Subject: Writing desks for our guest rooms

Hello,

We run a group of country hotels and refit about 300 rooms a year. Each room needs a wooden writing desk that suits old, dark-timbered rooms. Some will stand under a window and others out in the room, so every side will be seen.

The alcoves are 1900 mm wide and the window sills 800 mm above the floor. Desks arrive fully assembled, through doorways 800 mm wide, carried by two porters: 75 kg at most. Our armchair, 570 mm wide with arms 670 mm high, must slide in underneath.

Guests want paper and pens within reach of either hand. Every drawer should take A4 paper flat and let it be lifted out without bending. At least two should hold boxes 75 mm high. Allow 10 kg in each drawer, and the desk must not tip with all of them open. People will sit on the front edge, so allow 900 N there. They will also step on anything low enough for a foot: allow 1000 N.

Floors are up to 8 mm out of level. The rooms are dry in winter and damp in summer. Our vacuum cleaner's head, 65 mm high, must pass beneath from any side.

We can pay about 1,200 euros a desk, ex works. We would rather have plain construction that lasts than costly handwork nobody sees.

We understand that yours is a general furniture works with saws, planers, presses, a CNC router, spindle moulders, steam bending, lathe work up to a metre long, upholstery and a spray shop. You also have the usual suppliers of timber, board, fittings, castings, glass and metalwork.

Could you send us a proposal?

Kind regards,
Purchasing, guest rooms

**Design reasoning**

**What the room leaves us**

The sill is at 800 mm and the floor may need 8 mm of levelling, so the desk can be 792 mm high at most. The chair's arms need 670 mm. The top and anything beneath it must share what lies between. I set the height at 787 mm and the kneehole at 679 mm, which leaves 108 mm for a top and a shallow drawer.

The hard loads are 900 N on the front edge over the kneehole, 1000 N on any low bar, and five drawers open with 10 kg in each.

**A shallow case on four legs**

Pedestals down to the floor would give more storage, but they stop the vacuum cleaner. A plain table with one drawer does not give the two deep ones that the boxes need. I choose a case 267 mm high, hung between four legs, with two short pedestals and a drawer between them. One pedestal would save material but serve only one hand.

The kneehole is 635 mm wide. Each pedestal has a 458 mm bay, a 19 mm inner wall and a 25 mm outer wall, so the case measures 635 + 2 × 502 = 1639 mm over its walls. The legs bring the desk to 1715 mm. Its depth over pulls and legs is 699 mm, which passes the doorway.

**Panels that stay still and stay light**

Solid oak panels this wide would move with the seasons and need frames or sliding fixings, which the price does not favour. The case is oak-veneered plywood, with oak lippings, nearly all 3 mm thick, on the edges that show. Most panels are 19 mm thick. Making them 25 mm would add about 14 litres of plywood, nearly 10 kg, and take the specified 68.2 kg past the limit.

The kneehole walls do not reach the floor, so the case must span from end to end. The back does most of this: it is 19 mm thick, 229 mm high and 1589 mm long. If it took 900 N at mid-length alone, it would bend by FL³/48EI = 0.7 mm, with E at 6000 N/mm². A thin back in a groove would lose that stiffness and leave no edge to screw into. Veneered on both faces, this one also looks finished from behind.

An oak rail, 20 × 70 mm, runs under the top behind the drawers. A second, 75 × 14 mm, lies flat under the front edge. Glued to the top, it makes 33 mm of depth there, about (33/19)³ = 5 times as stiff over its width. It costs the centre drawer only 14 mm of height.

**Legs that carry the case from the side**

The legs are turned oak, 40 mm at the top, 50 mm at the swell and 44 mm at the foot. Each has a flat seat, 13 mm from its axis, against the outer wall. Two dowels and glue carry the weight, and two 6 × 50 mm screws clamp the joint. With all 900 N over one front leg, its dowels alone see 900/(2 × 50) = 9 N/mm² in shear; beech takes about 14 even along its grain.

The screws slant at 38° from inside the drawer bay, toward the leg's axis. Their heads lie in pockets, with at least 10 mm of wall left beneath, and this is why the outer walls are 25 mm thick. Removable legs would need bulkier fittings, and the desk travels assembled.

**Stretchers and feet**

An H-shaped underframe would put its crossbar where the guest's feet go. I use a stretcher at each side and one at the rear, each 50 mm at the middle and 44 mm at the ends. The side ones lie 102 mm above the floor, which leaves 77 mm beneath. The rear one lies at 153 mm, so that its mortises miss the others by 23 mm.

The rear stretcher spans 1618 mm. Stepped on at the middle, with no help from its end joints, it sees 405 Nm, or 33 N/mm² in a 50 mm section. Clear oak, which breaks at about 90 N/mm², carries that. The joints are the harder matter: stiff ends draw moment into them, and most of all when the foot lands a third of the way along. At the rear that can reach 240 Nm, and a 25 mm loose tenon bears only about 160 Nm. The rear ones are therefore 30 mm in diameter, against 25 mm at the sides. They need wood round them, which is why the stretchers' ends and the feet are as thick as 44 mm: the wall at the rear ends is 7 mm.

**Five drawers**

Wooden runners wear and stick in damp rooms. Bought ball-bearing slides, 400 mm long and rated at 25 kg a pair, cost less than fitting runners by hand. A 300 mm stroke is enough. It uncovers 269 mm of the 381 mm inside, and A4 laid crosswise needs 210 mm. Full extension would cost more and move more weight forward.

The side drawers are 408 mm wide inside, 39 mm deep above and 87 mm below. The centre one is 585 mm wide and 60 mm deep.

Fronts are solid oak with 2.5 mm gaps. The tallest, 135 mm, may move by about 1.5%, or 2 mm, which its two gaps can take. The boxes are 12 mm plywood with 6 mm floors. Oversize holes in the inner fronts let the show fronts be set to even gaps.

**Making 300 a year**

Panels and box parts are cut and drilled on the CNC router, which leaves rounded inside corners; the rails' edges are chamfered to clear them. The thin lippings are glued on oversize and trimmed flush before the panels are joined. Rails are sawn from planed strip.

Legs and side stretchers are turned. The rear stretcher, 1645 mm long, exceeds our lathe, so it is routed from two sides and sanded. All stretcher ends are coped to the legs and bored in a jig.

At 1500 pulls a year a casting die does not pay. Each pull is a 13 mm steel bar on two tubular posts, powder-coated. Slides, screws, dowels, loose tenons, inserts and levellers are bought.

**Putting it together**

1. Lip the panels. Glue each side stretcher between its two legs and fit the inserts in the feet.
2. Join the kneehole walls to the back and screw the front rail into their notches.
3. Lay the top face down. Add the rear rail, the kneehole frame, the outer walls and the bottoms.
4. Close one pair of legs onto the case and drive its screws from the bay. Add the rear stretcher, then fit the other pair in the same way.
5. Sand, stain and lacquer. Fit the slides, drawers, pulls and levellers.

**Check against the request**

- **Alcove, sill and doorway:** met. The desk is 1715 mm wide, 699 mm deep and 787 mm high, or 795 mm with 8 mm of levelling. The alcove is 1900 mm wide, the doorway 800 mm, and the sill is at 800 mm.
- **Mass:** met, at the specified 68.2 kg against 75 kg; the first desk is to be weighed.
- **Chair:** met, with 635 mm of width for 570 mm and 679 mm of height for 670 mm.
- **A4 paper:** met for paper laid crosswise at the front, where 235 mm is clear even ahead of the pull above. The rear 112 mm of each drawer stays covered, so paper that has slid back must first be drawn forward. That stays open: each drawer needs a stop across its floor, between 210 and 235 mm behind the inner front, which isn't in the model yet.
- **Boxes 75 mm high:** met in the two lower drawers, 87 mm deep.
- **10 kg a drawer:** within the slides' rating; the boxes are to be tested.
- **Tipping:** met by calculation with the contents spread evenly; to be tested with them heaped at the front, where the margin is thin. Taking only 60 kg for the desk, at mid-depth, its weight holds it down with 187 Nm about the front feet, less 42 Nm for some 14 kg of drawers moved forward. Contents heaped against the drawer fronts tip with 500 N × 0.275 m = 138 Nm, against 145 Nm; spread evenly, they tip with 42 Nm.
- **900 N on the front edge:** to be tested. I estimate 1.4 mm of sag, against a 2.5 mm gap over the centre drawer.
- **1000 N on a low bar:** to be tested. The rear joints are the weak spot. With the foot a third of the way along, rigid ends would draw 1000 × 1.618 × 4/27 = 240 Nm into the nearer one, against about 160 × (30/25)³ = 276 Nm for its 30 mm tenon. At the sides they would draw 1000 × 0.588 × 4/27 = 87 Nm, against about 160 Nm for 25 mm; a 20 mm tenon, with 82 Nm, would fall short. The legs give a little, which helps, but the rear margin is thin and these sums leave out the glue and the wood round the tenons: before release, all these joints must bear the 1000 N in a test.
- **Vacuum cleaner:** met, with 77 mm at the lowest bar for a head 65 mm high.
- **Uneven floors:** met. The levellers give 10 mm with 10 mm of thread still engaged. Their inserts sit in end grain, which holds thread less well, so they belong in the load test.
- **Dry and damp seasons:** met by plywood panels and the gaps round the fronts.
- **Seen from every side:** met, with a veneered back and lipped edges.
- **Dark-timbered rooms:** the oak is stained brown; the buyer has yet to judge the shade on a sample.
- **300 a year:** met in method; nothing needs a die.
- **Price:** not costed. Veneered sheet, bought slides, dowelled joints and pulls cut from bar serve it, but materials, bought parts and hours must be added up against 1,200 euros ex works before we make an offer.

design.py (build123d, millimetres) builds the pieces and their assembly, and ends with product, the parts list, where each made piece names the folder of its shop programs.

FILE: design.py
"""Oak writing desk: five drawers in a case that hangs between four turned, stretcher-braced legs."""
from collections import namedtuple
from math import ceil, sqrt

from build123d import *

WIDTH, DEPTH, HEIGHT = 1715, 699, 787
CASE_PROUD, PULL_REACH = 6, 34  # the case ahead of the legs' axes, and the pulls ahead of the case
X, Y, Z = Vector(1, 0, 0), Vector(0, 1, 0), Vector(0, 0, 1)
LEFT, RIGHT, FRONT, REAR = -1, 1, -1, 1
HANDS, ENDS = (LEFT, RIGHT), (FRONT, REAR)
GLUE, FIT, EASE = 0.1, 0.2, 1  # play of round joints, play in grooves and round the legs, broken edges
PLAY = 0.5  # where dowels locate a piece and it only passes another

# Legs and stretchers: two tapers that meet at APEX_D, blended down to SWELL_D
SWELL_D, APEX_D = 50, 51
LEG_X, LEG_Y = (WIDTH - SWELL_D) / 2, (DEPTH - SWELL_D / 2 - CASE_PROUD - PULL_REACH) / 2
LEG_TOP_D, FOOT_D, SWELL_Z, LEG_BLEND, LEG_EDGE_R = 40, 44, 400, 8000, 1.5
STRETCHER_END_D, COPE_LAND = 44, 1  # the ends are coped to the legs, and their tips keep a land
Dowel = namedtuple("Dowel", "d length reach")
SIDE_TENON, REAR_TENON = Dowel(25, 80, 5), Dowel(30, 80, 9)  # loose tenons that reach past the leg's axis
Stretcher = namedtuple("Stretcher", "leg_at z blend tenon")
SIDE_STRETCHER, REAR_STRETCHER = Stretcher(LEG_Y, 102, 8000, SIDE_TENON), Stretcher(LEG_X, 153, 56000, REAR_TENON)
PAD_D, PAD_H = 22, 3  # the levellers' pads
STUD_D, STUD_L, STUD_PITCH = 8, 20, 1.25  # M8 leveller: 10 of adjustment leaves 10 of thread engaged
INSERT_D, INSERT_L, INSERT_PILOT, FOOT_BORE = 13, 25, 11, 28

# Case: plywood lipped with oak; it comes with thick oak veneer on both faces, drawn as part of each panel
PANEL, CASE_H, KNEE_W, BAY_W = 19, 267, 635, 458
OUTER_T, LIP = 25, 3  # thickness of the outer sides and of the lippings
CASE_Y = LEG_Y + CASE_PROUD
CORE_X, CORE_Y = LEG_X - LIP, CASE_Y - LIP
KNEE_X = KNEE_W / 2 + PANEL / 2
BAY_IN = KNEE_W / 2 + PANEL
BAY_OUT = BAY_IN + BAY_W
BAY_X, OUTER_X, SEAT_X = BAY_IN + BAY_W / 2, BAY_OUT + OUTER_T / 2, BAY_OUT + OUTER_T
CASE_Z, UNDER_TOP = HEIGHT - CASE_H, HEIGHT - PANEL
BAY_Z, BAY_H = CASE_Z + PANEL, CASE_H - 2 * PANEL
BACK_Y = CORE_Y - 12  # its screws and the legs' dowels stand three screw diameters inside the plywood
BACK_FACE = BACK_Y - PANEL / 2
RAIL_T, RAIL_H, RAIL_Y, HOUSING = 20, 70, 115, 10  # behind the drawers, housed in the outer sides
FRONT_RAIL_L, FRONT_RAIL_W, FRONT_RAIL_T, FRONT_RAIL_Y = 900, 75, 14, -262  # stiffens the top over the kneehole
NOTCH_R, NOTCH_CHAMFER = 4.5, 5  # routed inside corners and the rails' edges that lie in them
SEAT_R = 7  # the leg seats run out behind the top and the bottoms
BLOCK, BLOCK_L, BLOCK_XS = 20, 60, (480, 650)

# Dowels and screws; heights count from the floor of the drawer bays
DOWEL, GLUE_ROOM = Dowel(8, 30, 12), 1  # it reaches 12 into a face, and the rest into an edge
FACE_BORE, EDGE_BORE = DOWEL.reach + GLUE_ROOM, DOWEL.length - DOWEL.reach + GLUE_ROOM
WALL_DOWEL_YS = range(-280, 281, 140)
KNEE_DOWEL_YS, BOTTOM_DOWEL_H = WALL_DOWEL_YS[1:], (LIP - PANEL) / 2
BACK_DOWEL_XS, BACK_DOWEL_HS = range(-720, 721, 480), (50, 178)
RAIL_DOWEL_XS = range(-600, 601, 400)
LEG_DOWEL_HS, LEG_SCREW_HS = (82, 146), (24, 204)
BOTTOM_SCREW_XS, BOTTOM_SCREW_YS, LIPPING_SCREW_XS = (400, 565, 730), range(-270, 271, 180), (-235, 235)
BACK_SCREW_HS, RAIL_SCREW_XS = (50, 114, 178), range(-400, 401, 200)
HANGER_YS = (-20, 20)  # each kneehole side hangs from the front rail on two screws
Screw = namedtuple("Screw", "d length head clearance pilot")
LEG_SCREW, CASE_SCREW, RAIL_SCREW = Screw(6, 50, 15, 6.5, 4.2), Screw(4, 45, 8, 4.5, 2.8), Screw(3.5, 25, 7, 4, 2.5)
CHANNEL_SCREW, RUNNER_SCREW = Screw(3.5, 16, 7, 4, 2.5), Screw(3.5, 12, 7, 4, 2.5)
FRONT_SCREW, PULL_SCREW = Screw(4, 25, 8, 5.5, 2.8), Screw(4, 60, 8, 4.5, 3.3)
WASHER_BORE, WASHER_D, WASHER_T = 4.3, 12, 1  # ISO 7093 M4, over the oversize holes in the box fronts
PAN_HEAD_H = 3.1
# The leg screws aim at the leg's axis from inside the bay, clear of the back and of the side's edge
LEG_SCREW_ANGLE, LEG_SCREW_AT, POCKET_D = 38, 36, 16
LEG_PILOT_L = LEG_SCREW.length + 1

# Drawers
GAP, FRONT_T, FRONT_EASE, SHALLOW_H = 2.5, 19, 0.5, 86.5
INSIDE_L, BOX_T = 381, 12
BOX_DROP, UPPER_DROP = 14, 24  # rims below the fronts' top edges: boxes pass the front rail, and slides the leg screws
FLOOR_T, FLOOR_UP, GROOVE, TONGUE = 6, 6, 6, 6
FRONT_SCREW_IN = 80  # from the side of the opening
BOX_L, TONGUE_Y = INSIDE_L + 2 * BOX_T, (INSIDE_L + TONGUE) / 2
BOX_Y = -CASE_Y + FRONT_T + BOX_L / 2

# Side-mounted ball-bearing slides, 1/2 inch type with System 32 holes, drawn as fitted in the middle of their 12.5 to 13.5 side room
SLIDE_L, SLIDE_H, SLIDE_T, STROKE = 400, 35, 13, 300
SLIDE_WALL, RUNNER_H, RACE_IN, RACE_OUT, BOSS_D, BOSS_H, BUFFER = 1.2, 22, 4, 9, 10, 3, 4
SETBACK, HOLE_PITCH = 37, 32
STAGGER = 10  # the centre slides sit lower, so that the screws in the two faces of a kneehole side miss each other
CHANNEL_HOLE_YS = [SETBACK - BOX_L / 2 + HOLE_PITCH * n for n in (0, 4, 10)]
RUNNER_HOLE_YS = [HOLE_PITCH * n for n in (-5, 0, 5)]

# Pulls
PULL_L, PULL_D, PULL_CHAMFER, PULL_DROP = 76, 13, 0.8, 35
PULL_OUT, POST_XS = PULL_REACH - PULL_D / 2, (-16, 16)  # standard 32 mm hole centres
POST_D, POST_WALL, SOCKET_D, SOCKET_L = 9, 2, 9.5, 2.5  # tubes that the screws clamp between bar and front
PULL_PITCH, PULL_THREAD_L, PULL_DRILL_L = 0.7, 6.5, 8  # for M4 cabinet handle screws
POST_L = PULL_REACH - PULL_D + SOCKET_L


class Drawer:
    """One size of drawer: its opening's width, its front's top edge and height, and the depth inside."""

    def __init__(self, opening, top, front_h, inside_h, drop=BOX_DROP, stagger=0):
        self.opening, self.top, self.front_h = opening, top, front_h
        self.inside_w = opening - 2 * (SLIDE_T + BOX_T)
        self.box_h = FLOOR_UP + FLOOR_T + inside_h
        self.box_z = top - drop - self.box_h / 2
        self.slide_z = self.box_z - stagger
        self.floor_z = FLOOR_UP - self.box_h / 2
        self.pull_z = top - PULL_DROP
        self.screw_xs = [hand * (opening / 2 - FRONT_SCREW_IN) for hand in HANDS]


UPPER = Drawer(BAY_W, UNDER_TOP - GAP, SHALLOW_H, 39, UPPER_DROP)
LOWER = Drawer(BAY_W, UPPER.top - SHALLOW_H - GAP, BAY_H - SHALLOW_H - 3 * GAP, 87)
CENTRE = Drawer(KNEE_W, UPPER.top, SHALLOW_H, 60, stagger=STAGGER)

ON_BASE = (Align.CENTER, Align.CENTER, Align.MIN)
HANGING = (Align.CENTER, Align.CENTER, Align.MAX)
FROM_WALL = (Align.MIN, Align.CENTER)


def facing(normal, points):
    """Places on a face, each with its z along the face's outward normal."""
    return [Plane(origin=point, z_dir=normal).location for point in points]


def frame(origin, x_dir, y_dir):
    return Plane(origin=origin, x_dir=x_dir, z_dir=x_dir.cross(y_dir)).location


def bore(normal, points, d, depth, countersink=0):
    """Drills the part that is being built, from the face with this normal."""
    with Locations(facing(normal, points)):
        Cylinder(d / 2, depth, align=HANGING, mode=Mode.SUBTRACT)
        if countersink:
            Cone(0, countersink / 2, countersink / 2, align=HANGING, mode=Mode.SUBTRACT)


# ---- Base

def leg_r(z):
    """Radius of a leg on its upper or lower taper."""
    end_z, end_d = (UNDER_TOP, LEG_TOP_D) if z > SWELL_Z else (PAD_H, FOOT_D)
    return (APEX_D + (end_d - APEX_D) * (z - SWELL_Z) / (end_z - SWELL_Z)) / 2


def leg_profile():
    """Half section of a leg: height along x, radius along y. It is parallel where the top closes on it."""
    with BuildSketch() as half:
        Polygon((PAD_H, 0), (HEIGHT, 0), (HEIGHT, LEG_TOP_D / 2), *[(z, leg_r(z)) for z in (UNDER_TOP, SWELL_Z, PAD_H)], align=None)
        fillet([half.vertices().sort_by_distance((z, FOOT_D))[0] for z in (PAD_H, HEIGHT)], LEG_EDGE_R)
        fillet(half.vertices().sort_by(Axis.Y)[-1], LEG_BLEND)
    return half.sketch


def seat_outline(end):
    """The flat on a leg, as y and z; it is open toward the middle of the desk."""
    with BuildSketch() as seat:
        with Locations((end * (CASE_PROUD + PLAY - SWELL_D / 2), BAY_Z + BAY_H / 2)):
            RectangleRounded(SWELL_D, BAY_H + 2 * SEAT_R, SEAT_R)
    return seat.sketch


def leg_screw_seats(hand, end, foot=(0, 0, 0)):
    """The way that a leg's screw heads face, and where they bear, if the leg's axis meets the floor at foot."""
    way = (-hand * X).rotate(Axis.Z, hand * end * LEG_SCREW_ANGLE)
    return way, [Vector(foot) + way * LEG_SCREW_AT + Z * (BAY_Z + h) for h in LEG_SCREW_HS]


def make_leg(hand, end):
    seat_x, dowel_y = hand * (SEAT_X - LEG_X), end * (BACK_Y - LEG_Y)
    profile, seat = leg_profile(), seat_outline(end)
    mortises = [(-end * Y, SIDE_STRETCHER)] + [(-hand * X, REAR_STRETCHER)] * (end == REAR)
    with BuildPart() as leg:
        with BuildSketch(Plane.ZX):
            add(profile)
        revolve(axis=Axis.Z)
        with BuildSketch(Plane.YZ.offset(seat_x)):
            add(seat)
        extrude(amount=-hand * SWELL_D, mode=Mode.SUBTRACT)
        bore(-hand * X, [(seat_x, dowel_y, BAY_Z + h) for h in LEG_DOWEL_HS], DOWEL.d, EDGE_BORE)
        bore(*leg_screw_seats(hand, end), LEG_SCREW.pilot, LEG_PILOT_L)
        for way, (_, z, _, tenon) in mortises:
            bore(way, [way * SWELL_D / 2 + Z * z], tenon.d, SWELL_D / 2 + tenon.reach + GLUE_ROOM)
        bore(-Z, [(0, 0, PAD_H)], INSERT_PILOT, FOOT_BORE)
    return leg.part


def stretcher_profile(size):
    """Half section of a stretcher before its ends are coped."""
    end_r = STRETCHER_END_D / 2
    tip = size.leg_at - round(sqrt(leg_r(size.z) ** 2 - (end_r - COPE_LAND) ** 2))
    with BuildSketch() as half:
        Polygon((-tip, 0), (tip, 0), (tip, end_r), (0, APEX_D / 2), (-tip, end_r), align=None)
        fillet(half.vertices().sort_by(Axis.Y)[-1], size.blend)
    return half.sketch


def cope_bore(size, hand):
    """Middle, axis and diameter of the bore that copes one end of a stretcher; it leans with the leg's taper."""
    r = leg_r(size.z)
    d, taper = ceil(2 * r), leg_r(size.z + 1) - r
    return hand * (size.leg_at - r + d / 2) * X, (Z - hand * taper * X).normalized(), d


def make_stretcher(size):
    profile, tenon = stretcher_profile(size), size.tenon
    with BuildPart() as stretcher:
        with BuildSketch():
            add(profile)
        revolve(axis=Axis.X)
        for hand in HANDS:
            middle, up, d = cope_bore(size, hand)
            bore(up, [middle + up * SWELL_D / 2], d, SWELL_D)
            bore(hand * X, [(hand * size.leg_at, 0, 0)], tenon.d, tenon.length - tenon.reach + GLUE_ROOM)
    return stretcher.part


# ---- Case

def cope_r(z):
    """Radius of the corner that a panel at this height leaves for a leg."""
    return leg_r(z) + FIT


def rail_notch(y, width, depth, mode):
    """Sketches the room for a rail, down from a wall's upper edge."""
    with Locations((y, BAY_H)):
        RectangleRounded(width + FIT, 2 * depth, NOTCH_R, mode=mode)


def make_top():
    with BuildPart() as top:
        with BuildSketch():
            Rectangle(2 * CORE_X, 2 * CORE_Y)
            with GridLocations(2 * LEG_X, 2 * LEG_Y, 2, 2):
                Circle(cope_r(UNDER_TOP), mode=Mode.SUBTRACT)
        extrude(amount=PANEL)
        over_walls = [(hand * x, y, 0) for hand in HANDS for x, ys in ((KNEE_X, KNEE_DOWEL_YS), (OUTER_X, WALL_DOWEL_YS)) for y in ys]
        over_beams = [(x, BACK_Y, 0) for x in BACK_DOWEL_XS] + [(x, RAIL_Y, 0) for x in RAIL_DOWEL_XS]
        bore(-Z, over_walls + over_beams, DOWEL.d, FACE_BORE)
        bore(-Z, [(x, FRONT_RAIL_Y, 0) for x in RAIL_SCREW_XS], RAIL_SCREW.pilot, RAIL_SCREW.length - FRONT_RAIL_T + 1)
    return top.part


def bore_for_channels(side, thickness, heights):
    points = [(side * thickness / 2, BOX_Y + y, z - BAY_Z) for z in heights for y in CHANNEL_HOLE_YS]
    bore(side * X, points, CHANNEL_SCREW.pilot, CHANNEL_SCREW.length - BOSS_H + 1)


def side_pockets(hand, end):
    return leg_screw_seats(hand, end, (hand * (LEG_X - OUTER_X), end * LEG_Y, -BAY_Z))


def make_outer_side(hand):
    outside = hand * OUTER_T / 2
    with BuildPart() as side:
        Box(OUTER_T, 2 * CORE_Y, BAY_H, align=ON_BASE)
        with BuildSketch(Plane.YZ.offset(-outside)):
            rail_notch(RAIL_Y, RAIL_T, RAIL_H, Mode.ADD)
        extrude(amount=hand * HOUSING, mode=Mode.SUBTRACT)
        bore(Z, [(0, y, BAY_H) for y in WALL_DOWEL_YS], DOWEL.d, EDGE_BORE)
        bore(-Z, [(0, y, 0) for y in BOTTOM_SCREW_YS], CASE_SCREW.pilot, CASE_SCREW.length - PANEL + 1)
        bore(hand * X, [(outside, BACK_Y, h) for h in BACK_SCREW_HS], CASE_SCREW.clearance, OUTER_T, CASE_SCREW.head)
        for end in ENDS:
            bore(hand * X, [(outside, end * BACK_Y, h) for h in LEG_DOWEL_HS], DOWEL.d, FACE_BORE)
            bore(*side_pockets(hand, end), LEG_SCREW.clearance, LEG_SCREW.length)
            with Locations(facing(*side_pockets(hand, end))):
                Cylinder(POCKET_D / 2, OUTER_T, align=ON_BASE, mode=Mode.SUBTRACT)
        bore_for_channels(-hand, OUTER_T, (UPPER.slide_z, LOWER.slide_z))
    return side.part


def make_knee_side(hand):
    with BuildPart() as side:
        with BuildSketch(Plane.YZ):
            with Locations((-CORE_Y, LIP - PANEL)):
                Rectangle(CORE_Y + BACK_FACE, BAY_H + PANEL - LIP, align=Align.MIN)
            rail_notch(RAIL_Y, RAIL_T, RAIL_H + PLAY, Mode.SUBTRACT)
            rail_notch(FRONT_RAIL_Y, FRONT_RAIL_W, FRONT_RAIL_T, Mode.SUBTRACT)
        extrude(amount=PANEL / 2, both=True)
        bore(Z, [(0, y, BAY_H) for y in KNEE_DOWEL_YS], DOWEL.d, EDGE_BORE)
        bore(Z, [(0, FRONT_RAIL_Y + y, BAY_H) for y in HANGER_YS], CASE_SCREW.pilot, CASE_SCREW.length + 1)
        bore(Y, [(0, BACK_FACE, h) for h in BACK_DOWEL_HS], DOWEL.d, EDGE_BORE)
        bore(hand * X, [(hand * PANEL / 2, y, BOTTOM_DOWEL_H) for y in WALL_DOWEL_YS], DOWEL.d, FACE_BORE)
        bore_for_channels(hand, PANEL, (UPPER.slide_z, LOWER.slide_z))
        bore_for_channels(-hand, PANEL, (CENTRE.slide_z,))
    return side.part


def bottom_screw_places(hand):
    """Under a pedestal, along the back and along the outer side."""
    return [(hand * x, BACK_Y) for x in BOTTOM_SCREW_XS] + [(hand * OUTER_X, y) for y in BOTTOM_SCREW_YS]


def make_bottom(hand):
    with BuildPart() as bottom:
        with BuildSketch():
            with Locations((hand * (CORE_X - BAY_OUT) / 2, 0)):
                Rectangle(CORE_X - BAY_IN, 2 * CORE_Y)
            with Locations([(hand * (LEG_X - BAY_X), end * LEG_Y) for end in ENDS]):
                Circle(cope_r(CASE_Z), mode=Mode.SUBTRACT)
        extrude(amount=-PANEL)
        bore(-hand * X, [(-hand * BAY_W / 2, y, BOTTOM_DOWEL_H) for y in WALL_DOWEL_YS], DOWEL.d, EDGE_BORE)
        bore(-Z, [(x - hand * BAY_X, y, -PANEL) for x, y in bottom_screw_places(hand)], CASE_SCREW.clearance, PANEL, CASE_SCREW.head)
    return bottom.part


def make_back():
    from_below = [(x, 0, 0) for x in LIPPING_SCREW_XS] + [(hand * x, 0, 0) for hand in HANDS for x in BOTTOM_SCREW_XS]
    with BuildPart() as back:
        Box(2 * BAY_OUT, PANEL, BAY_H, align=ON_BASE)
        bore(Z, [(x, 0, BAY_H) for x in BACK_DOWEL_XS], DOWEL.d, EDGE_BORE)
        bore(-Z, from_below, CASE_SCREW.pilot, CASE_SCREW.length - PANEL + 1)
        for hand in HANDS:
            bore(hand * X, [(hand * BAY_OUT, 0, h) for h in BACK_SCREW_HS], CASE_SCREW.pilot, CASE_SCREW.length - OUTER_T + 1)
            bore(-Y, [(hand * KNEE_X, -PANEL / 2, h) for h in BACK_DOWEL_HS], DOWEL.d, FACE_BORE)
    return back.part


def make_rail():
    with BuildPart() as rail:
        Box(2 * (BAY_OUT + HOUSING - PLAY), RAIL_T, RAIL_H, align=HANGING)
        chamfer(rail.edges().filter_by(Axis.X).group_by(Axis.Z)[0], NOTCH_CHAMFER)
        bore(Z, [(x, 0, 0) for x in RAIL_DOWEL_XS], DOWEL.d, EDGE_BORE)
    return rail.part


def make_front_rail():
    with BuildPart() as rail:
        Box(FRONT_RAIL_L, FRONT_RAIL_W, FRONT_RAIL_T, align=HANGING)
        chamfer(rail.edges().filter_by(Axis.X).group_by(Axis.Z)[0], NOTCH_CHAMFER)
        bore(Z, [(hand * KNEE_X, y, 0) for hand in HANDS for y in HANGER_YS], CASE_SCREW.clearance, FRONT_RAIL_T, CASE_SCREW.head)
        bore(-Z, [(x, 0, -FRONT_RAIL_T) for x in RAIL_SCREW_XS], RAIL_SCREW.clearance, FRONT_RAIL_T, RAIL_SCREW.head)
    return rail.part


def make_glue_block():
    with BuildPart() as block:
        Box(BLOCK_L, BLOCK, BLOCK, align=(Align.CENTER, Align.MIN, Align.MIN))
    return block.part


def lipping(width, start, end, legs=(), z=UNDER_TOP):
    """An oak edge strip along x, glued on at y = 0 and then trimmed flush with its panel; it is coped to the legs at these places."""
    with BuildPart() as strip:
        with BuildSketch(Plane.YZ.offset(start)) as section:
            Rectangle(LIP, width, align=(Align.MAX, Align.CENTER))
            chamfer(section.vertices().group_by(Axis.X)[0], EASE)
        extrude(amount=end - start)
        for leg in legs:
            with Locations(leg):
                Cylinder(cope_r(z), width, mode=Mode.SUBTRACT)
    return strip.part


def make_top_lipping():
    return lipping(PANEL, -LEG_X, LEG_X, [(hand * LEG_X, CORE_Y - LEG_Y) for hand in HANDS])


def make_top_end_lipping():
    return lipping(PANEL, -LEG_Y, LEG_Y, [(end * LEG_Y, -LIP) for end in ENDS])


def make_bottom_lipping():
    return lipping(PANEL, -BAY_W / 2, LEG_X - BAY_X, [(LEG_X - BAY_X, CORE_Y - LEG_Y)], CASE_Z)


def make_bottom_end_lipping():
    return lipping(PANEL, -LEG_Y, LEG_Y, [(end * LEG_Y, -LIP) for end in ENDS], CASE_Z)


def make_side_lipping():
    return lipping(OUTER_T, 0, BAY_H)


def make_knee_lipping():
    return lipping(PANEL, -PANEL, BAY_H)


def make_lower_knee_lipping():
    return lipping(PANEL, -CORE_Y, BACK_FACE)


def make_back_lipping():
    """It covers the back's lower edge in the kneehole, and carries the line of the bottoms across the rear."""
    with BuildPart() as strip:
        with Locations((0, BACK_FACE, 0)):
            Box(2 * BAY_IN - FIT, CASE_Y - BACK_FACE, PANEL, align=(Align.CENTER, Align.MIN, Align.MIN))
        chamfer(strip.edges().filter_by(Axis.X).group_by(Axis.Z)[0], EASE)
        bore(-Z, [(x, BACK_Y, 0) for x in LIPPING_SCREW_XS], CASE_SCREW.clearance, PANEL, CASE_SCREW.head)
    return strip.part


# ---- Drawers: the box pieces are drawn about their mid-height

def make_front(drawer):
    with BuildPart() as front:
        Box(drawer.opening - 2 * GAP, FRONT_T, drawer.front_h, align=(Align.CENTER, Align.MIN, Align.MAX))
        chamfer(front.edges().group_by(Axis.Y)[0], FRONT_EASE)
        bore(-Y, [(x, 0, -PULL_DROP) for x in POST_XS], PULL_SCREW.clearance, FRONT_T)
        pilots = [(x, FRONT_T, drawer.box_z - drawer.top) for x in drawer.screw_xs]
        bore(Y, pilots, FRONT_SCREW.pilot, FRONT_SCREW.length - BOX_T + 1)
    return front.part


def groove_for_floor(drawer, face):
    with BuildSketch(face) as groove:
        with Locations((0, drawer.floor_z + (FLOOR_T + FIT) / 2)):
            Rectangle(drawer.opening, FLOOR_T + FIT)
    extrude(groove.sketch, amount=GROOVE, both=True, mode=Mode.SUBTRACT)

def make_box_side(drawer):
    inside = Plane.YZ.offset(BOX_T)
    with BuildPart() as side:
        Box(BOX_T, BOX_L, drawer.box_h, align=(Align.MIN, Align.CENTER, Align.CENTER))
        groove_for_floor(drawer, inside)
        with BuildSketch(inside):
            with GridLocations(2 * TONGUE_Y, 0, 2, 1):
                Rectangle(TONGUE + FIT, drawer.box_h)
        extrude(amount=-GROOVE, mode=Mode.SUBTRACT)
        bore(-X, [(0, y, drawer.slide_z - drawer.box_z) for y in RUNNER_HOLE_YS], RUNNER_SCREW.pilot, RUNNER_SCREW.length - BOSS_H + 0.5)
    return side.part


def make_box_back(drawer):
    with BuildPart() as wall:
        with BuildSketch():
            Rectangle(drawer.inside_w, BOX_T, align=(Align.CENTER, Align.MIN))
            Rectangle(drawer.inside_w + 2 * (GROOVE - FIT), TONGUE, align=(Align.CENTER, Align.MIN))
        extrude(amount=drawer.box_h / 2, both=True)
        groove_for_floor(drawer, Plane.XZ)
    return wall.part


def make_box_front(drawer):
    """Its oversize holes let the show front be set to even gaps."""
    blank = make_box_back(drawer)
    with BuildPart() as wall:
        add(blank)
        bore(Y, [(x, BOX_T, 0) for x in drawer.screw_xs], FRONT_SCREW.clearance, BOX_T)
        bore(Y, [(x, BOX_T, drawer.pull_z - drawer.box_z) for x in POST_XS], FRONT_SCREW.clearance, BOX_T)
    return wall.part


def make_box_floor(drawer):
    with BuildPart() as floor:
        Box(drawer.inside_w + 2 * (GROOVE - FIT), INSIDE_L + 2 * (GROOVE - FIT), FLOOR_T, align=ON_BASE)
    return floor.part


def make_pull_bar():
    with BuildPart() as bar:
        Cylinder(PULL_D / 2, PULL_L, rotation=(0, 90, 0))
        chamfer(bar.edges().filter_by(GeomType.CIRCLE), PULL_CHAMFER)
        for d, depth in ((SOCKET_D, 0), (PULL_SCREW.d, PULL_THREAD_L), (PULL_SCREW.pilot, PULL_DRILL_L)):
            bore(Y, [(x, PULL_D / 2, 0) for x in POST_XS], d, SOCKET_L + depth)
    return bar.part


def make_pull_post():
    with BuildPart() as post:
        Cylinder(POST_D / 2, POST_L, align=HANGING)
        Hole(POST_D / 2 - POST_WALL)
    return post.part


# ---- Bought parts: without the dowels' flutes, the driver recesses and the slides' latches

def make_slide_channel():
    with BuildPart() as channel:
        with BuildSketch(Plane.XZ):
            Rectangle(RACE_OUT + SLIDE_WALL, SLIDE_H, align=FROM_WALL)
            with Locations((SLIDE_WALL, 0)):
                Rectangle(RACE_OUT - SLIDE_WALL, SLIDE_H - 2 * SLIDE_WALL, align=FROM_WALL, mode=Mode.SUBTRACT)
                Rectangle(SLIDE_T, RUNNER_H + 2 * SLIDE_WALL, align=FROM_WALL, mode=Mode.SUBTRACT)
        extrude(amount=SLIDE_L / 2, both=True)
        with Locations((RACE_OUT / 2, (SLIDE_L - BUFFER) / 2, 0)):
            Box(RACE_OUT, BUFFER, SLIDE_H)
        seats = [(BOSS_H, y, 0) for y in CHANNEL_HOLE_YS]
        with Locations(facing(X, seats)):
            Cylinder(BOSS_D / 2, BOSS_H, align=HANGING)
        bore(X, seats, CHANNEL_SCREW.clearance, BOSS_H, CHANNEL_SCREW.head)
    return channel.part


def make_slide_runner():
    with BuildPart() as runner:
        with BuildSketch(Plane.XZ.offset(SLIDE_L / 2)):
            with Locations((RACE_IN, 0)):
                Rectangle(SLIDE_T - RACE_IN, RUNNER_H, align=FROM_WALL)
                Rectangle(RACE_OUT - RACE_IN - GLUE, SLIDE_H - 2 * SLIDE_WALL - FIT, align=FROM_WALL)  # the rows of balls
                Rectangle(SLIDE_T - RACE_IN - SLIDE_WALL, RUNNER_H - 2 * SLIDE_WALL, align=FROM_WALL, mode=Mode.SUBTRACT)
        extrude(amount=BUFFER - SLIDE_L)
        seats = [(SLIDE_T - BOSS_H, y, 0) for y in RUNNER_HOLE_YS]
        with Locations(facing(-X, seats)):
            Cylinder(BOSS_D / 2, BOSS_H, align=HANGING)
        bore(-X, seats, RUNNER_SCREW.clearance, BOSS_H, RUNNER_SCREW.head)
    return runner.part


def make_dowel(size):
    with BuildPart() as dowel:
        with Locations((0, 0, -size.reach)):
            Cylinder((size.d - GLUE) / 2, size.length, align=ON_BASE)
        chamfer(dowel.edges().filter_by(GeomType.CIRCLE), EASE)
    return dowel.part


def make_wood_screw(size):
    d, length, head, *_ = size
    with BuildPart() as screw:
        with BuildSketch(Plane.XZ):
            Polygon((0, 0), (0, -length), (d / 2, 1.2 * d - length), (d / 2, (d - head) / 2), (head / 2, 0), align=None)
        revolve(axis=Axis.Z)
    return screw.part


def make_pan_screw(size):
    with BuildPart() as screw:
        Cylinder(size.head / 2, PAN_HEAD_H, align=ON_BASE)
        fillet(screw.edges().sort_by(Axis.Z)[-1], PAN_HEAD_H / 2)
        Cylinder(size.d / 2, size.length, align=HANGING)
    return screw.part


def make_washer():
    with BuildPart() as washer:
        Cylinder(WASHER_D / 2, WASHER_T, align=HANGING)
        Hole(WASHER_BORE / 2)
    return washer.part


def make_insert():
    with BuildPart() as insert:
        Cylinder(INSERT_D / 2, INSERT_L, align=ON_BASE)
        Hole(STUD_D / 2)
    return insert.part


def make_leveller():
    with BuildPart() as leveller:
        Cylinder(PAD_D / 2, PAD_H, align=HANGING)
        fillet(leveller.edges().sort_by(Axis.Z)[0], EASE)
        Cylinder(STUD_D / 2, STUD_L, align=ON_BASE)
    return leveller.part


if __name__ == "__main__":
    CORNERS = [(hand, end) for hand in HANDS for end in ENDS]
    SIDES = [(1, LEFT, "Left"), (2, RIGHT, "Right")]
    DRAWERS = [("Upper", 1, UPPER, -BAY_X), ("Upper", 2, UPPER, BAY_X),
               ("Lower", 1, LOWER, -BAY_X), ("Lower", 2, LOWER, BAY_X), ("Centre", 1, CENTRE, 0)]

    # Dowelled joints: the piece that is bored in its face, the piece on the other end, and the dowels' places
    dowelled = {
        ("Top-1", "Back-1"): facing(-Z, [(x, BACK_Y, UNDER_TOP) for x in BACK_DOWEL_XS]),
        ("Top-1", "Rail-1"): facing(-Z, [(x, RAIL_Y, UNDER_TOP) for x in RAIL_DOWEL_XS]),
    }
    for n, hand, side in SIDES:
        outer, knee, bottom = f"{side} outer side-1", f"{side} knee side-1", f"{side} bottom-1"
        dowelled["Top-1", outer] = facing(-Z, [(hand * OUTER_X, y, UNDER_TOP) for y in WALL_DOWEL_YS])
        dowelled["Top-1", knee] = facing(-Z, [(hand * KNEE_X, y, UNDER_TOP) for y in KNEE_DOWEL_YS])
        dowelled[knee, bottom] = facing(hand * X, [(hand * BAY_IN, y, BAY_Z + BOTTOM_DOWEL_H) for y in WALL_DOWEL_YS])
        dowelled["Back-1", knee] = facing(-Y, [(hand * KNEE_X, BACK_FACE, BAY_Z + h) for h in BACK_DOWEL_HS])
        for end, leg in ((FRONT, f"{side} front leg-1"), (REAR, f"{side} rear leg-1")):
            dowelled[outer, leg] = facing(hand * X, [(hand * SEAT_X, end * BACK_Y, BAY_Z + h) for h in LEG_DOWEL_HS])

    feet = [Pos(hand * LEG_X, end * LEG_Y, PAD_H) for hand, end in CORNERS]
    side_tenons = [p for hand, end in CORNERS for p in facing(-end * Y, [(hand * LEG_X, end * LEG_Y, SIDE_STRETCHER.z)])]
    rear_tenons = [p for hand in HANDS for p in facing(-hand * X, [(hand * LEG_X, LEG_Y, REAR_STRETCHER.z)])]
    blocks = [frame((hand * x, BACK_FACE, UNDER_TOP), X, -Y) for hand in HANDS for x in BLOCK_XS]
    leg_screws = [p for hand, end in CORNERS for p in facing(*leg_screw_seats(hand, end, (hand * LEG_X, end * LEG_Y, 0)))]
    bottom_screws = facing(-Z, [(x, y, CASE_Z) for hand in HANDS for x, y in bottom_screw_places(hand)])
    back_screws = [p for hand in HANDS for p in facing(hand * X, [(hand * SEAT_X, BACK_Y, BAY_Z + h) for h in BACK_SCREW_HS])]
    lipping_screws = facing(-Z, [(x, BACK_Y, CASE_Z) for x in LIPPING_SCREW_XS])
    hangers = facing(Z, [(hand * KNEE_X, FRONT_RAIL_Y + y, UNDER_TOP) for hand in HANDS for y in HANGER_YS])
    rail_screws = facing(-Z, [(x, FRONT_RAIL_Y, UNDER_TOP - FRONT_RAIL_T) for x in RAIL_SCREW_XS])
    slides = [frame((x + hand * d.opening / 2, BOX_Y, d.slide_z), -hand * X, Y) for *_, d, x in DRAWERS for hand in HANDS]
    channel_screws = [slide * p for slide in slides for p in facing(X, [(BOSS_H, y, 0) for y in CHANNEL_HOLE_YS])]
    runner_screws = [slide * p for slide in slides for p in facing(-X, [(SLIDE_T - BOSS_H, y, 0) for y in RUNNER_HOLE_YS])]
    head_y = BOX_Y - INSIDE_L / 2 + WASHER_T
    front_screws = facing(Y, [(x + dx, head_y, d.box_z) for *_, d, x in DRAWERS for dx in d.screw_xs])
    pull_screws = facing(Y, [(x + dx, head_y, d.pull_z) for *_, d, x in DRAWERS for dx in POST_XS])
    posts = facing(Y, [(x + dx, -CASE_Y, d.pull_z) for *_, d, x in DRAWERS for dx in POST_XS])

    def at(piece, places):
        return [place * piece for place in places]

    def in_boxes(drawer, *places):
        return [Pos(x, BOX_Y, d.box_z) * place for *_, d, x in DRAWERS if d is drawer for place in places]

    def fronts(d):
        return at(make_front(d), in_boxes(d, Pos(0, -BOX_L / 2 - FRONT_T, d.top - d.box_z)))

    def box_sides(d):
        return at(make_box_side(d), in_boxes(d, *[Rot(Z=turn) * Pos(SLIDE_T - d.opening / 2, 0) for turn in (0, 180)]))

    box_back = Pos(0, INSIDE_L / 2)
    box_front = Rot(Z=180) * box_back
    floors = [Pos(x, BOX_Y, d.box_z + d.floor_z) for *_, d, x in DRAWERS]
    top_z, bottom_z = UNDER_TOP + PANEL / 2, CASE_Z + PANEL / 2
    bottom_edges = [frame((hand * BAY_X, end * CORE_Y, bottom_z), hand * X, -end * Y) for hand, end in CORNERS]
    side_edges = [frame((hand * OUTER_X, end * CORE_Y, BAY_Z), Z, -end * Y) for hand, end in CORNERS]

    assembly = Compound(children=[
        Pos(0, 0, UNDER_TOP) * make_top(),  # Top-1
        Pos(0, BACK_Y, BAY_Z) * make_back(),  # Back-1
        Pos(0, RAIL_Y, UNDER_TOP) * make_rail(),  # Rail-1
        Pos(0, FRONT_RAIL_Y, UNDER_TOP) * make_front_rail(),  # Front rail-1
        Pos(-OUTER_X, 0, BAY_Z) * make_outer_side(LEFT),  # Left outer side-1
        Pos(OUTER_X, 0, BAY_Z) * make_outer_side(RIGHT),  # Right outer side-1
        Pos(-KNEE_X, 0, BAY_Z) * make_knee_side(LEFT),  # Left knee side-1
        Pos(KNEE_X, 0, BAY_Z) * make_knee_side(RIGHT),  # Right knee side-1
        Pos(-BAY_X, 0, BAY_Z) * make_bottom(LEFT),  # Left bottom-1
        Pos(BAY_X, 0, BAY_Z) * make_bottom(RIGHT),  # Right bottom-1
        *at(make_top_lipping(), [frame((0, end * CORE_Y, top_z), X, -end * Y) for end in ENDS]),  # Top lipping
        *at(make_top_end_lipping(), [frame((hand * CORE_X, 0, top_z), Y, -hand * X) for hand in HANDS]),  # Top end lipping
        *at(make_bottom_lipping(), bottom_edges),  # Bottom lipping
        *at(make_bottom_end_lipping(), [frame((hand * CORE_X, 0, bottom_z), Y, -hand * X) for hand in HANDS]),  # Bottom end lipping
        *at(make_side_lipping(), side_edges),  # Side lipping
        *at(make_knee_lipping(), [frame((hand * KNEE_X, -CORE_Y, BAY_Z), Z, Y) for hand in HANDS]),  # Knee lipping
        *at(make_lower_knee_lipping(), [frame((hand * KNEE_X, 0, CASE_Z + LIP), Y, Z) for hand in HANDS]),  # Lower knee lipping
        Pos(0, 0, CASE_Z) * make_back_lipping(),  # Back lipping-1
        *at(make_glue_block(), blocks),  # Glue block
        Pos(-LEG_X, -LEG_Y) * make_leg(LEFT, FRONT),  # Left front leg-1
        Pos(-LEG_X, LEG_Y) * make_leg(LEFT, REAR),  # Left rear leg-1
        Pos(LEG_X, -LEG_Y) * make_leg(RIGHT, FRONT),  # Right front leg-1
        Pos(LEG_X, LEG_Y) * make_leg(RIGHT, REAR),  # Right rear leg-1
        *at(make_stretcher(SIDE_STRETCHER), [frame((hand * LEG_X, 0, SIDE_STRETCHER.z), Y, -X) for hand in HANDS]),  # Side stretcher
        Pos(0, LEG_Y, REAR_STRETCHER.z) * make_stretcher(REAR_STRETCHER),  # Rear stretcher-1
        *fronts(UPPER),  # Upper front
        *fronts(LOWER),  # Lower front
        *fronts(CENTRE),  # Centre front
        *box_sides(UPPER),  # Upper box side
        *box_sides(LOWER),  # Lower box side
        *box_sides(CENTRE),  # Centre box side
        *at(make_box_front(UPPER), in_boxes(UPPER, box_front)),  # Upper box front
        *at(make_box_front(LOWER), in_boxes(LOWER, box_front)),  # Lower box front
        *at(make_box_front(CENTRE), in_boxes(CENTRE, box_front)),  # Centre box front
        *at(make_box_back(UPPER), in_boxes(UPPER, box_back)),  # Upper box back
        *at(make_box_back(LOWER), in_boxes(LOWER, box_back)),  # Lower box back
        *at(make_box_back(CENTRE), in_boxes(CENTRE, box_back)),  # Centre box back
        *at(make_box_floor(UPPER), floors[:-1]),  # Side box floor
        floors[-1] * make_box_floor(CENTRE),  # Centre box floor-1
        *at(make_pull_bar(), [Pos(x, -CASE_Y - PULL_OUT, d.pull_z) for *_, d, x in DRAWERS]),  # Pull bar
        *at(make_pull_post(), posts),  # Pull post
        *at(make_slide_channel(), slides),  # Slide channel
        *at(make_slide_runner(), slides),  # Slide runner
        *at(make_dowel(DOWEL), [place for row in dowelled.values() for place in row]),  # Dowel
        *at(make_dowel(SIDE_TENON), side_tenons),  # Side tenon
        *at(make_dowel(REAR_TENON), rear_tenons),  # Rear tenon
        *at(make_pan_screw(LEG_SCREW), leg_screws),  # Leg screw
        *at(make_wood_screw(CASE_SCREW), bottom_screws),  # Bottom screw
        *at(make_wood_screw(CASE_SCREW), back_screws),  # Back screw
        *at(make_wood_screw(CASE_SCREW), lipping_screws),  # Lipping screw
        *at(make_wood_screw(CASE_SCREW), hangers),  # Knee screw
        *at(make_wood_screw(RAIL_SCREW), rail_screws),  # Rail screw
        *at(make_wood_screw(CHANNEL_SCREW), channel_screws),  # Channel screw
        *at(make_wood_screw(RUNNER_SCREW), runner_screws),  # Runner screw
        *at(make_pan_screw(FRONT_SCREW), front_screws),  # Front screw
        *at(make_pan_screw(PULL_SCREW), pull_screws),  # Pull screw
        *at(make_washer(), [place for pair in zip(front_screws, pull_screws) for place in pair]),  # Washer
        *at(make_insert(), feet),  # Insert
        *at(make_leveller(), feet),  # Leveller
    ])

    def batch(piece, count, n=1):
        """The names of the nth batch of so many copies."""
        return [f"{piece}-{count * (n - 1) + k + 1}" for k in range(count)]

    dowel_pairs = [pair for pair, row in dowelled.items() for _ in row]

    def dowels(*between):
        return [f"Dowel-{k}" for k, pair in enumerate(dowel_pairs, 1) if set(between) <= set(pair)]

    def put(copies, way=None, travel=60):
        return {"put": copies, "from": list(way), "travel": travel} if way else {"put": copies}

    def lead_in(copies, *moves):
        return {"put": copies, "path": [list(move) for move in moves]}

    def group(name, *steps):
        return {"group": name, "steps": list(steps)}

    def glued(piece, others):
        return [[other, piece, "glue"] for other in others]

    joins = [[*pair, "glue"] for pair in dowelled]
    joins += [[f"Dowel-{k}", piece, "glue"] for k, pair in enumerate(dowel_pairs, 1) for piece in pair]
    joins += glued("Top-1", batch("Top lipping", 2) + batch("Top end lipping", 2) + batch("Glue block", 4) + ["Front rail-1"])
    joins += glued("Back-1", batch("Glue block", 4) + ["Back lipping-1"])
    bodies, joints, order, pedestals, base, channels = {"case": ["Top-1"]}, [], [], [], [], []

    for n, hand, side in SIDES:
        outer, knee, bottom, stretcher = f"{side} outer side-1", f"{side} knee side-1", f"{side} bottom-1", f"Side stretcher-{n}"
        front_leg, rear_leg, out = f"{side} front leg-1", f"{side} rear leg-1", hand * X
        side_lips, bottom_lips = batch("Side lipping", 2, n), batch("Bottom lipping", 2, n)
        knee_lips, tenons = [f"Lower knee lipping-{n}", f"Knee lipping-{n}"], batch("Side tenon", 2, n)
        joins += glued(outer, side_lips + ["Back-1", "Rail-1"]) + glued(knee, knee_lips + ["Rail-1", "Front rail-1"])
        joins += glued(bottom, bottom_lips + [f"Bottom end lipping-{n}", "Back-1", outer])
        joins += glued(stretcher, tenons + [front_leg, rear_leg]) + glued("Rear stretcher-1", [f"Rear tenon-{n}", rear_leg])
        joins += glued(front_leg, tenons[:1]) + glued(rear_leg, tenons[1:] + [f"Rear tenon-{n}"])
        order += [
            group(f"{side} wall", put([knee]), put(knee_lips[:1], -Z), put(knee_lips[1:], -Y), put(dowels(knee, "Back-1"), Y),
                  put(dowels(knee, "Top-1"), Z), put(dowels(knee, bottom), out)),
            group(f"{side} end", put([outer]), put(side_lips[:1], -Y), put(side_lips[1:], Y), put(dowels(outer, "Top-1"), Z)),
            group(f"{side} bottom", put([bottom]), put(bottom_lips[:1], -Y), put(bottom_lips[1:], Y), put([f"Bottom end lipping-{n}"], out)),
            group(f"{side} legs", put([front_leg]), put(tenons[:1], Y), put([stretcher], Y, 100), put(tenons[1:], Y, 100), put([rear_leg], Y),
                  put(batch("Insert", 2, n), -Z)),
        ]
        pedestals += [
            lead_in([f"@{side} end"], -Z * FACE_BORE, out * BAY_H), put(batch("Back screw", 3, n), out),
            lead_in([f"@{side} bottom"], out * EDGE_BORE, -Z * BAY_H), put(batch("Bottom screw", 7, n), -Z),
        ]
        base += [put(dowels(front_leg) + dowels(rear_leg), out), put([f"@{side} legs"], out)]
        for k, screw in enumerate(leg_screws, 1):  # they are reached through the drawer bay, under the rail
            if screw.position.X * hand > 0:
                base.append(lead_in([f"Leg screw-{k}"], screw.z_axis.direction * 100, Z * (BAY_Z + BAY_H / 2 - screw.position.Z), -Y * DEPTH))
        if hand == LEFT:
            base += [put(["Rear tenon-1"], X), put(["Rear stretcher-1"], X, 100), put(["Rear tenon-2"], X, 100)]
        for wall_x, way in ((BAY_OUT, -out), (BAY_IN, out), (KNEE_W / 2, -out)):
            on_wall = [k for k, slide in enumerate(slides, 1) if abs(slide.position.X - hand * wall_x) < FIT]
            channels += [put([f"Slide channel-{k}" for k in on_wall], way), put([s for k in on_wall for s in batch("Channel screw", 3, k)], way)]
    order += [
        group("kneehole", put(["Back-1"]), put(["Back lipping-1"], -Z), put(batch("Lipping screw", 2), -Z), put(dowels("Back-1", "Top-1"), Z),
              put(["@Left wall"], -Y), put(["@Right wall"], -Y), put(["Front rail-1"], Z), put(batch("Knee screw", 4), Z)),
        # the case is built upside down on the top, whose holes place each wall in turn
        put(["Top-1"]), put(["Top lipping-1"], -Y), put(["Top lipping-2"], Y), put(["Top end lipping-1"], -X), put(["Top end lipping-2"], X),
        put(dowels("Rail-1"), -Z), put(["Rail-1"], -Z), put(["@kneehole"], -Z, 2 * RAIL_H),
        put(batch("Rail screw", 5), -Z), put(batch("Glue block", 4), -Y), *pedestals,
        # the legs close on the glued case from the sides and stay on; the desk is sanded, stained and lacquered before its slides go in
        *base, *channels,
    ]

    for k, (kind, n, d, x) in enumerate(DRAWERS, 1):
        name = f"{kind.lower()} drawer {n}"
        front, inner, back, bar = f"{kind} front-{n}", f"{kind} box front-{n}", f"{kind} box back-{n}", f"Pull bar-{k}"
        floor = "Centre box floor-1" if d is CENTRE else f"Side box floor-{k}"
        walls, runners, stems = batch(f"{kind} box side", 2, n), batch("Slide runner", 2, k), batch("Pull post", 2, k)
        steps = [
            put(walls[:1]), put([inner, back], X), put([floor], X, KNEE_W), put(walls[1:], X),
            put(runners[:1], -X), put(batch("Runner screw", 3, 2 * k - 1), -X), put(runners[1:], X), put(batch("Runner screw", 3, 2 * k), X),
            # the front is set to its gaps and tightened once the drawer is in the case
            put([front], -Y), put(batch("Washer", 4, k), Y), put(batch("Front screw", 2, k), Y),
            put(stems, -Y), put([bar], -Y), put(batch("Pull screw", 2, k), Y, 100),
        ]
        order += [group(name, *steps), put([f"@{name}"], -Y, DEPTH)]
        joins += glued(inner, walls) + glued(back, walls) + glued(floor, walls + [inner, back])
        bodies[name] = [copy for step in steps for copy in step["put"]]
        # from the slides' hold-in detent to their end stop; their release levers let the drawer right out
        joints.append({"name": name, "type": "slide", "on": "case", "moves": name, "at": [x, -CASE_Y, d.slide_z], "axis": [0, -1, 0],
                       "range": [0, STROKE]})

    for k, foot in enumerate(feet, 1):
        name = f"leveller {k}"
        bodies[name] = [f"Leveller-{k}"]
        # home against the foot at 0, held by its thread's friction, and with no stop on the way out
        joints.append({"name": name, "type": "screw", "on": "case", "moves": name, "at": list(foot.position), "axis": [0, 0, -1],
                       "pitch": STUD_PITCH, "range": [0, 360 * STUD_L / STUD_PITCH], "comes_out": True})
    order.append(put(batch("Leveller", 4), -Z))

    def made(material, finish, names):
        return {name: {"folder": name.lower().replace(" ", "_"), "material": material, "finish": finish} for name in names}

    def thread(male, d, pitch, length):
        return {"male": male, "d": d, "pitch": pitch, "from": [0, 0, 0], "to": [0, 0, length]}

    STAIN, KINDS = "brown oak", ("Upper", "Lower", "Centre")
    SLIDE = {"bought": f"side-mounted ball-bearing drawer slide {SLIDE_L} x {SLIDE_H}, 25 kg a pair, "
                       "with hold-in detent, end stop and release lever", "material": "steel", "finish": "zinc steel"}
    pieces = {
        **made("plywood", STAIN, ["Top", "Back"] + [f"{side} {panel}" for *_, side in SIDES for panel in ("outer side", "knee side", "bottom")]),
        **made("oak", STAIN, [f"{edge} lipping" for edge in ("Top", "Top end", "Bottom", "Bottom end", "Side", "Knee", "Lower knee", "Back")]),
        **made("oak", STAIN, [f"{side} {end} leg" for *_, side in SIDES for end in ("front", "rear")]),
        **made("oak", STAIN, ["Side stretcher", "Rear stretcher", "Rail", "Front rail", "Glue block"] + [f"{kind} front" for kind in KINDS]),
        **made("plywood", "oak", [f"{kind} box {wall}" for kind in KINDS for wall in ("side", "front", "back")]),
        **made("plywood", "oak", ["Side box floor", "Centre box floor"]),
        **made("mild steel S235", "#33271e paint", ["Pull bar", "Pull post"]),  # powder-coated dark bronze
        "Slide channel": {**SLIDE, "grams": 200},
        "Slide runner": {**SLIDE, "grams": 150},
        **{name: {"bought": "fluted beech dowel {} x {}".format(*size), "material": "beech", "finish": "beech"}
           for name, size in (("Dowel", DOWEL), ("Side tenon", SIDE_TENON), ("Rear tenon", REAR_TENON))},
        "Leg screw": {"bought": "washer-head wood screw {} x {}, head {}".format(*LEG_SCREW), "material": "steel", "finish": "zinc steel",
                      "threads": [thread(True, LEG_SCREW.d, -2.6, -LEG_SCREW.length)]},
        **{f"{name} screw": {"bought": "WOOD {}x{}".format(*CASE_SCREW)} for name in ("Bottom", "Back", "Lipping", "Knee")},
        "Rail screw": {"bought": "WOOD {}x{}".format(*RAIL_SCREW)},
        "Channel screw": {"bought": "WOOD {}x{}".format(*CHANNEL_SCREW)},
        "Runner screw": {"bought": "WOOD {}x{}".format(*RUNNER_SCREW)},
        "Front screw": {"bought": "pan-head wood screw {} x {}".format(*FRONT_SCREW), "material": "steel", "finish": "zinc steel",
                        "threads": [thread(True, FRONT_SCREW.d, -1.8, -FRONT_SCREW.length)]},
        "Pull screw": {"bought": "cabinet handle screw M{} x {}".format(*PULL_SCREW), "material": "steel", "finish": "zinc steel",
                       "threads": [thread(True, PULL_SCREW.d, PULL_PITCH, -PULL_SCREW.length)]},
        "Washer": {"bought": f"large plain washer to ISO 7093, {WASHER_BORE} x {WASHER_D} x {WASHER_T}", "material": "steel", "finish": "zinc steel"},
        "Insert": {"bought": f"screw-in insert for wood M{STUD_D} x {INSERT_L}", "material": "brass", "finish": "brass",
                   "threads": [thread(True, INSERT_D, -2.5, INSERT_L), thread(False, STUD_D, STUD_PITCH, INSERT_L)]},
        "Leveller": {"bought": f"levelling glide M{STUD_D} x {STUD_L}, pad {PAD_D}", "material": "steel", "finish": "black plastic", "grams": 12,
                     "threads": [thread(True, STUD_D, STUD_PITCH, STUD_L)]},  # a plastic pad on a zinc-plated steel stud
    }

    product = {
        "name": "Five-drawer oak writing desk",
        "yearly": 300,
        "pieces": pieces,
        "bodies": bodies,
        "joins": joins,
        "joints": joints,
        "order": order,
        "carries": [{"on": ["Top-1"], "newtons": 900}]
                   + [{"on": [floor], "newtons": 100} for floor in batch("Side box floor", 4) + ["Centre box floor-1"]],
        "show": [
            {"move": {"centre drawer 1": STROKE}, "seconds": 1.2},
            {"move": {"centre drawer 1": 0, "lower drawer 1": STROKE, "upper drawer 2": STROKE}, "seconds": 1.6},
            {"move": {"upper drawer 1": STROKE / 2, "upper drawer 2": STROKE / 2, "lower drawer 2": STROKE}, "seconds": 1.6},
            {"move": {f"{kind} drawer {n}": 0 for kind in ("upper", "lower") for n in (1, 2)}, "seconds": 1.6},
        ],
        "spec": {
            "size": [WIDTH, DEPTH, HEIGHT], "grams": 68200,
            "loads": [{"on": "Top-1", "newtons": 900, "way": [0, 0, -1], "at": [0, FRONT_RAIL_Y, HEIGHT]},  # a person sits on the front edge
                      {"on": "Rear stretcher-1", "newtons": 1000, "way": [0, 0, -1], "at": [0, LEG_Y, REAR_STRETCHER.z + SWELL_D / 2]}],  # or steps here
        },
    }
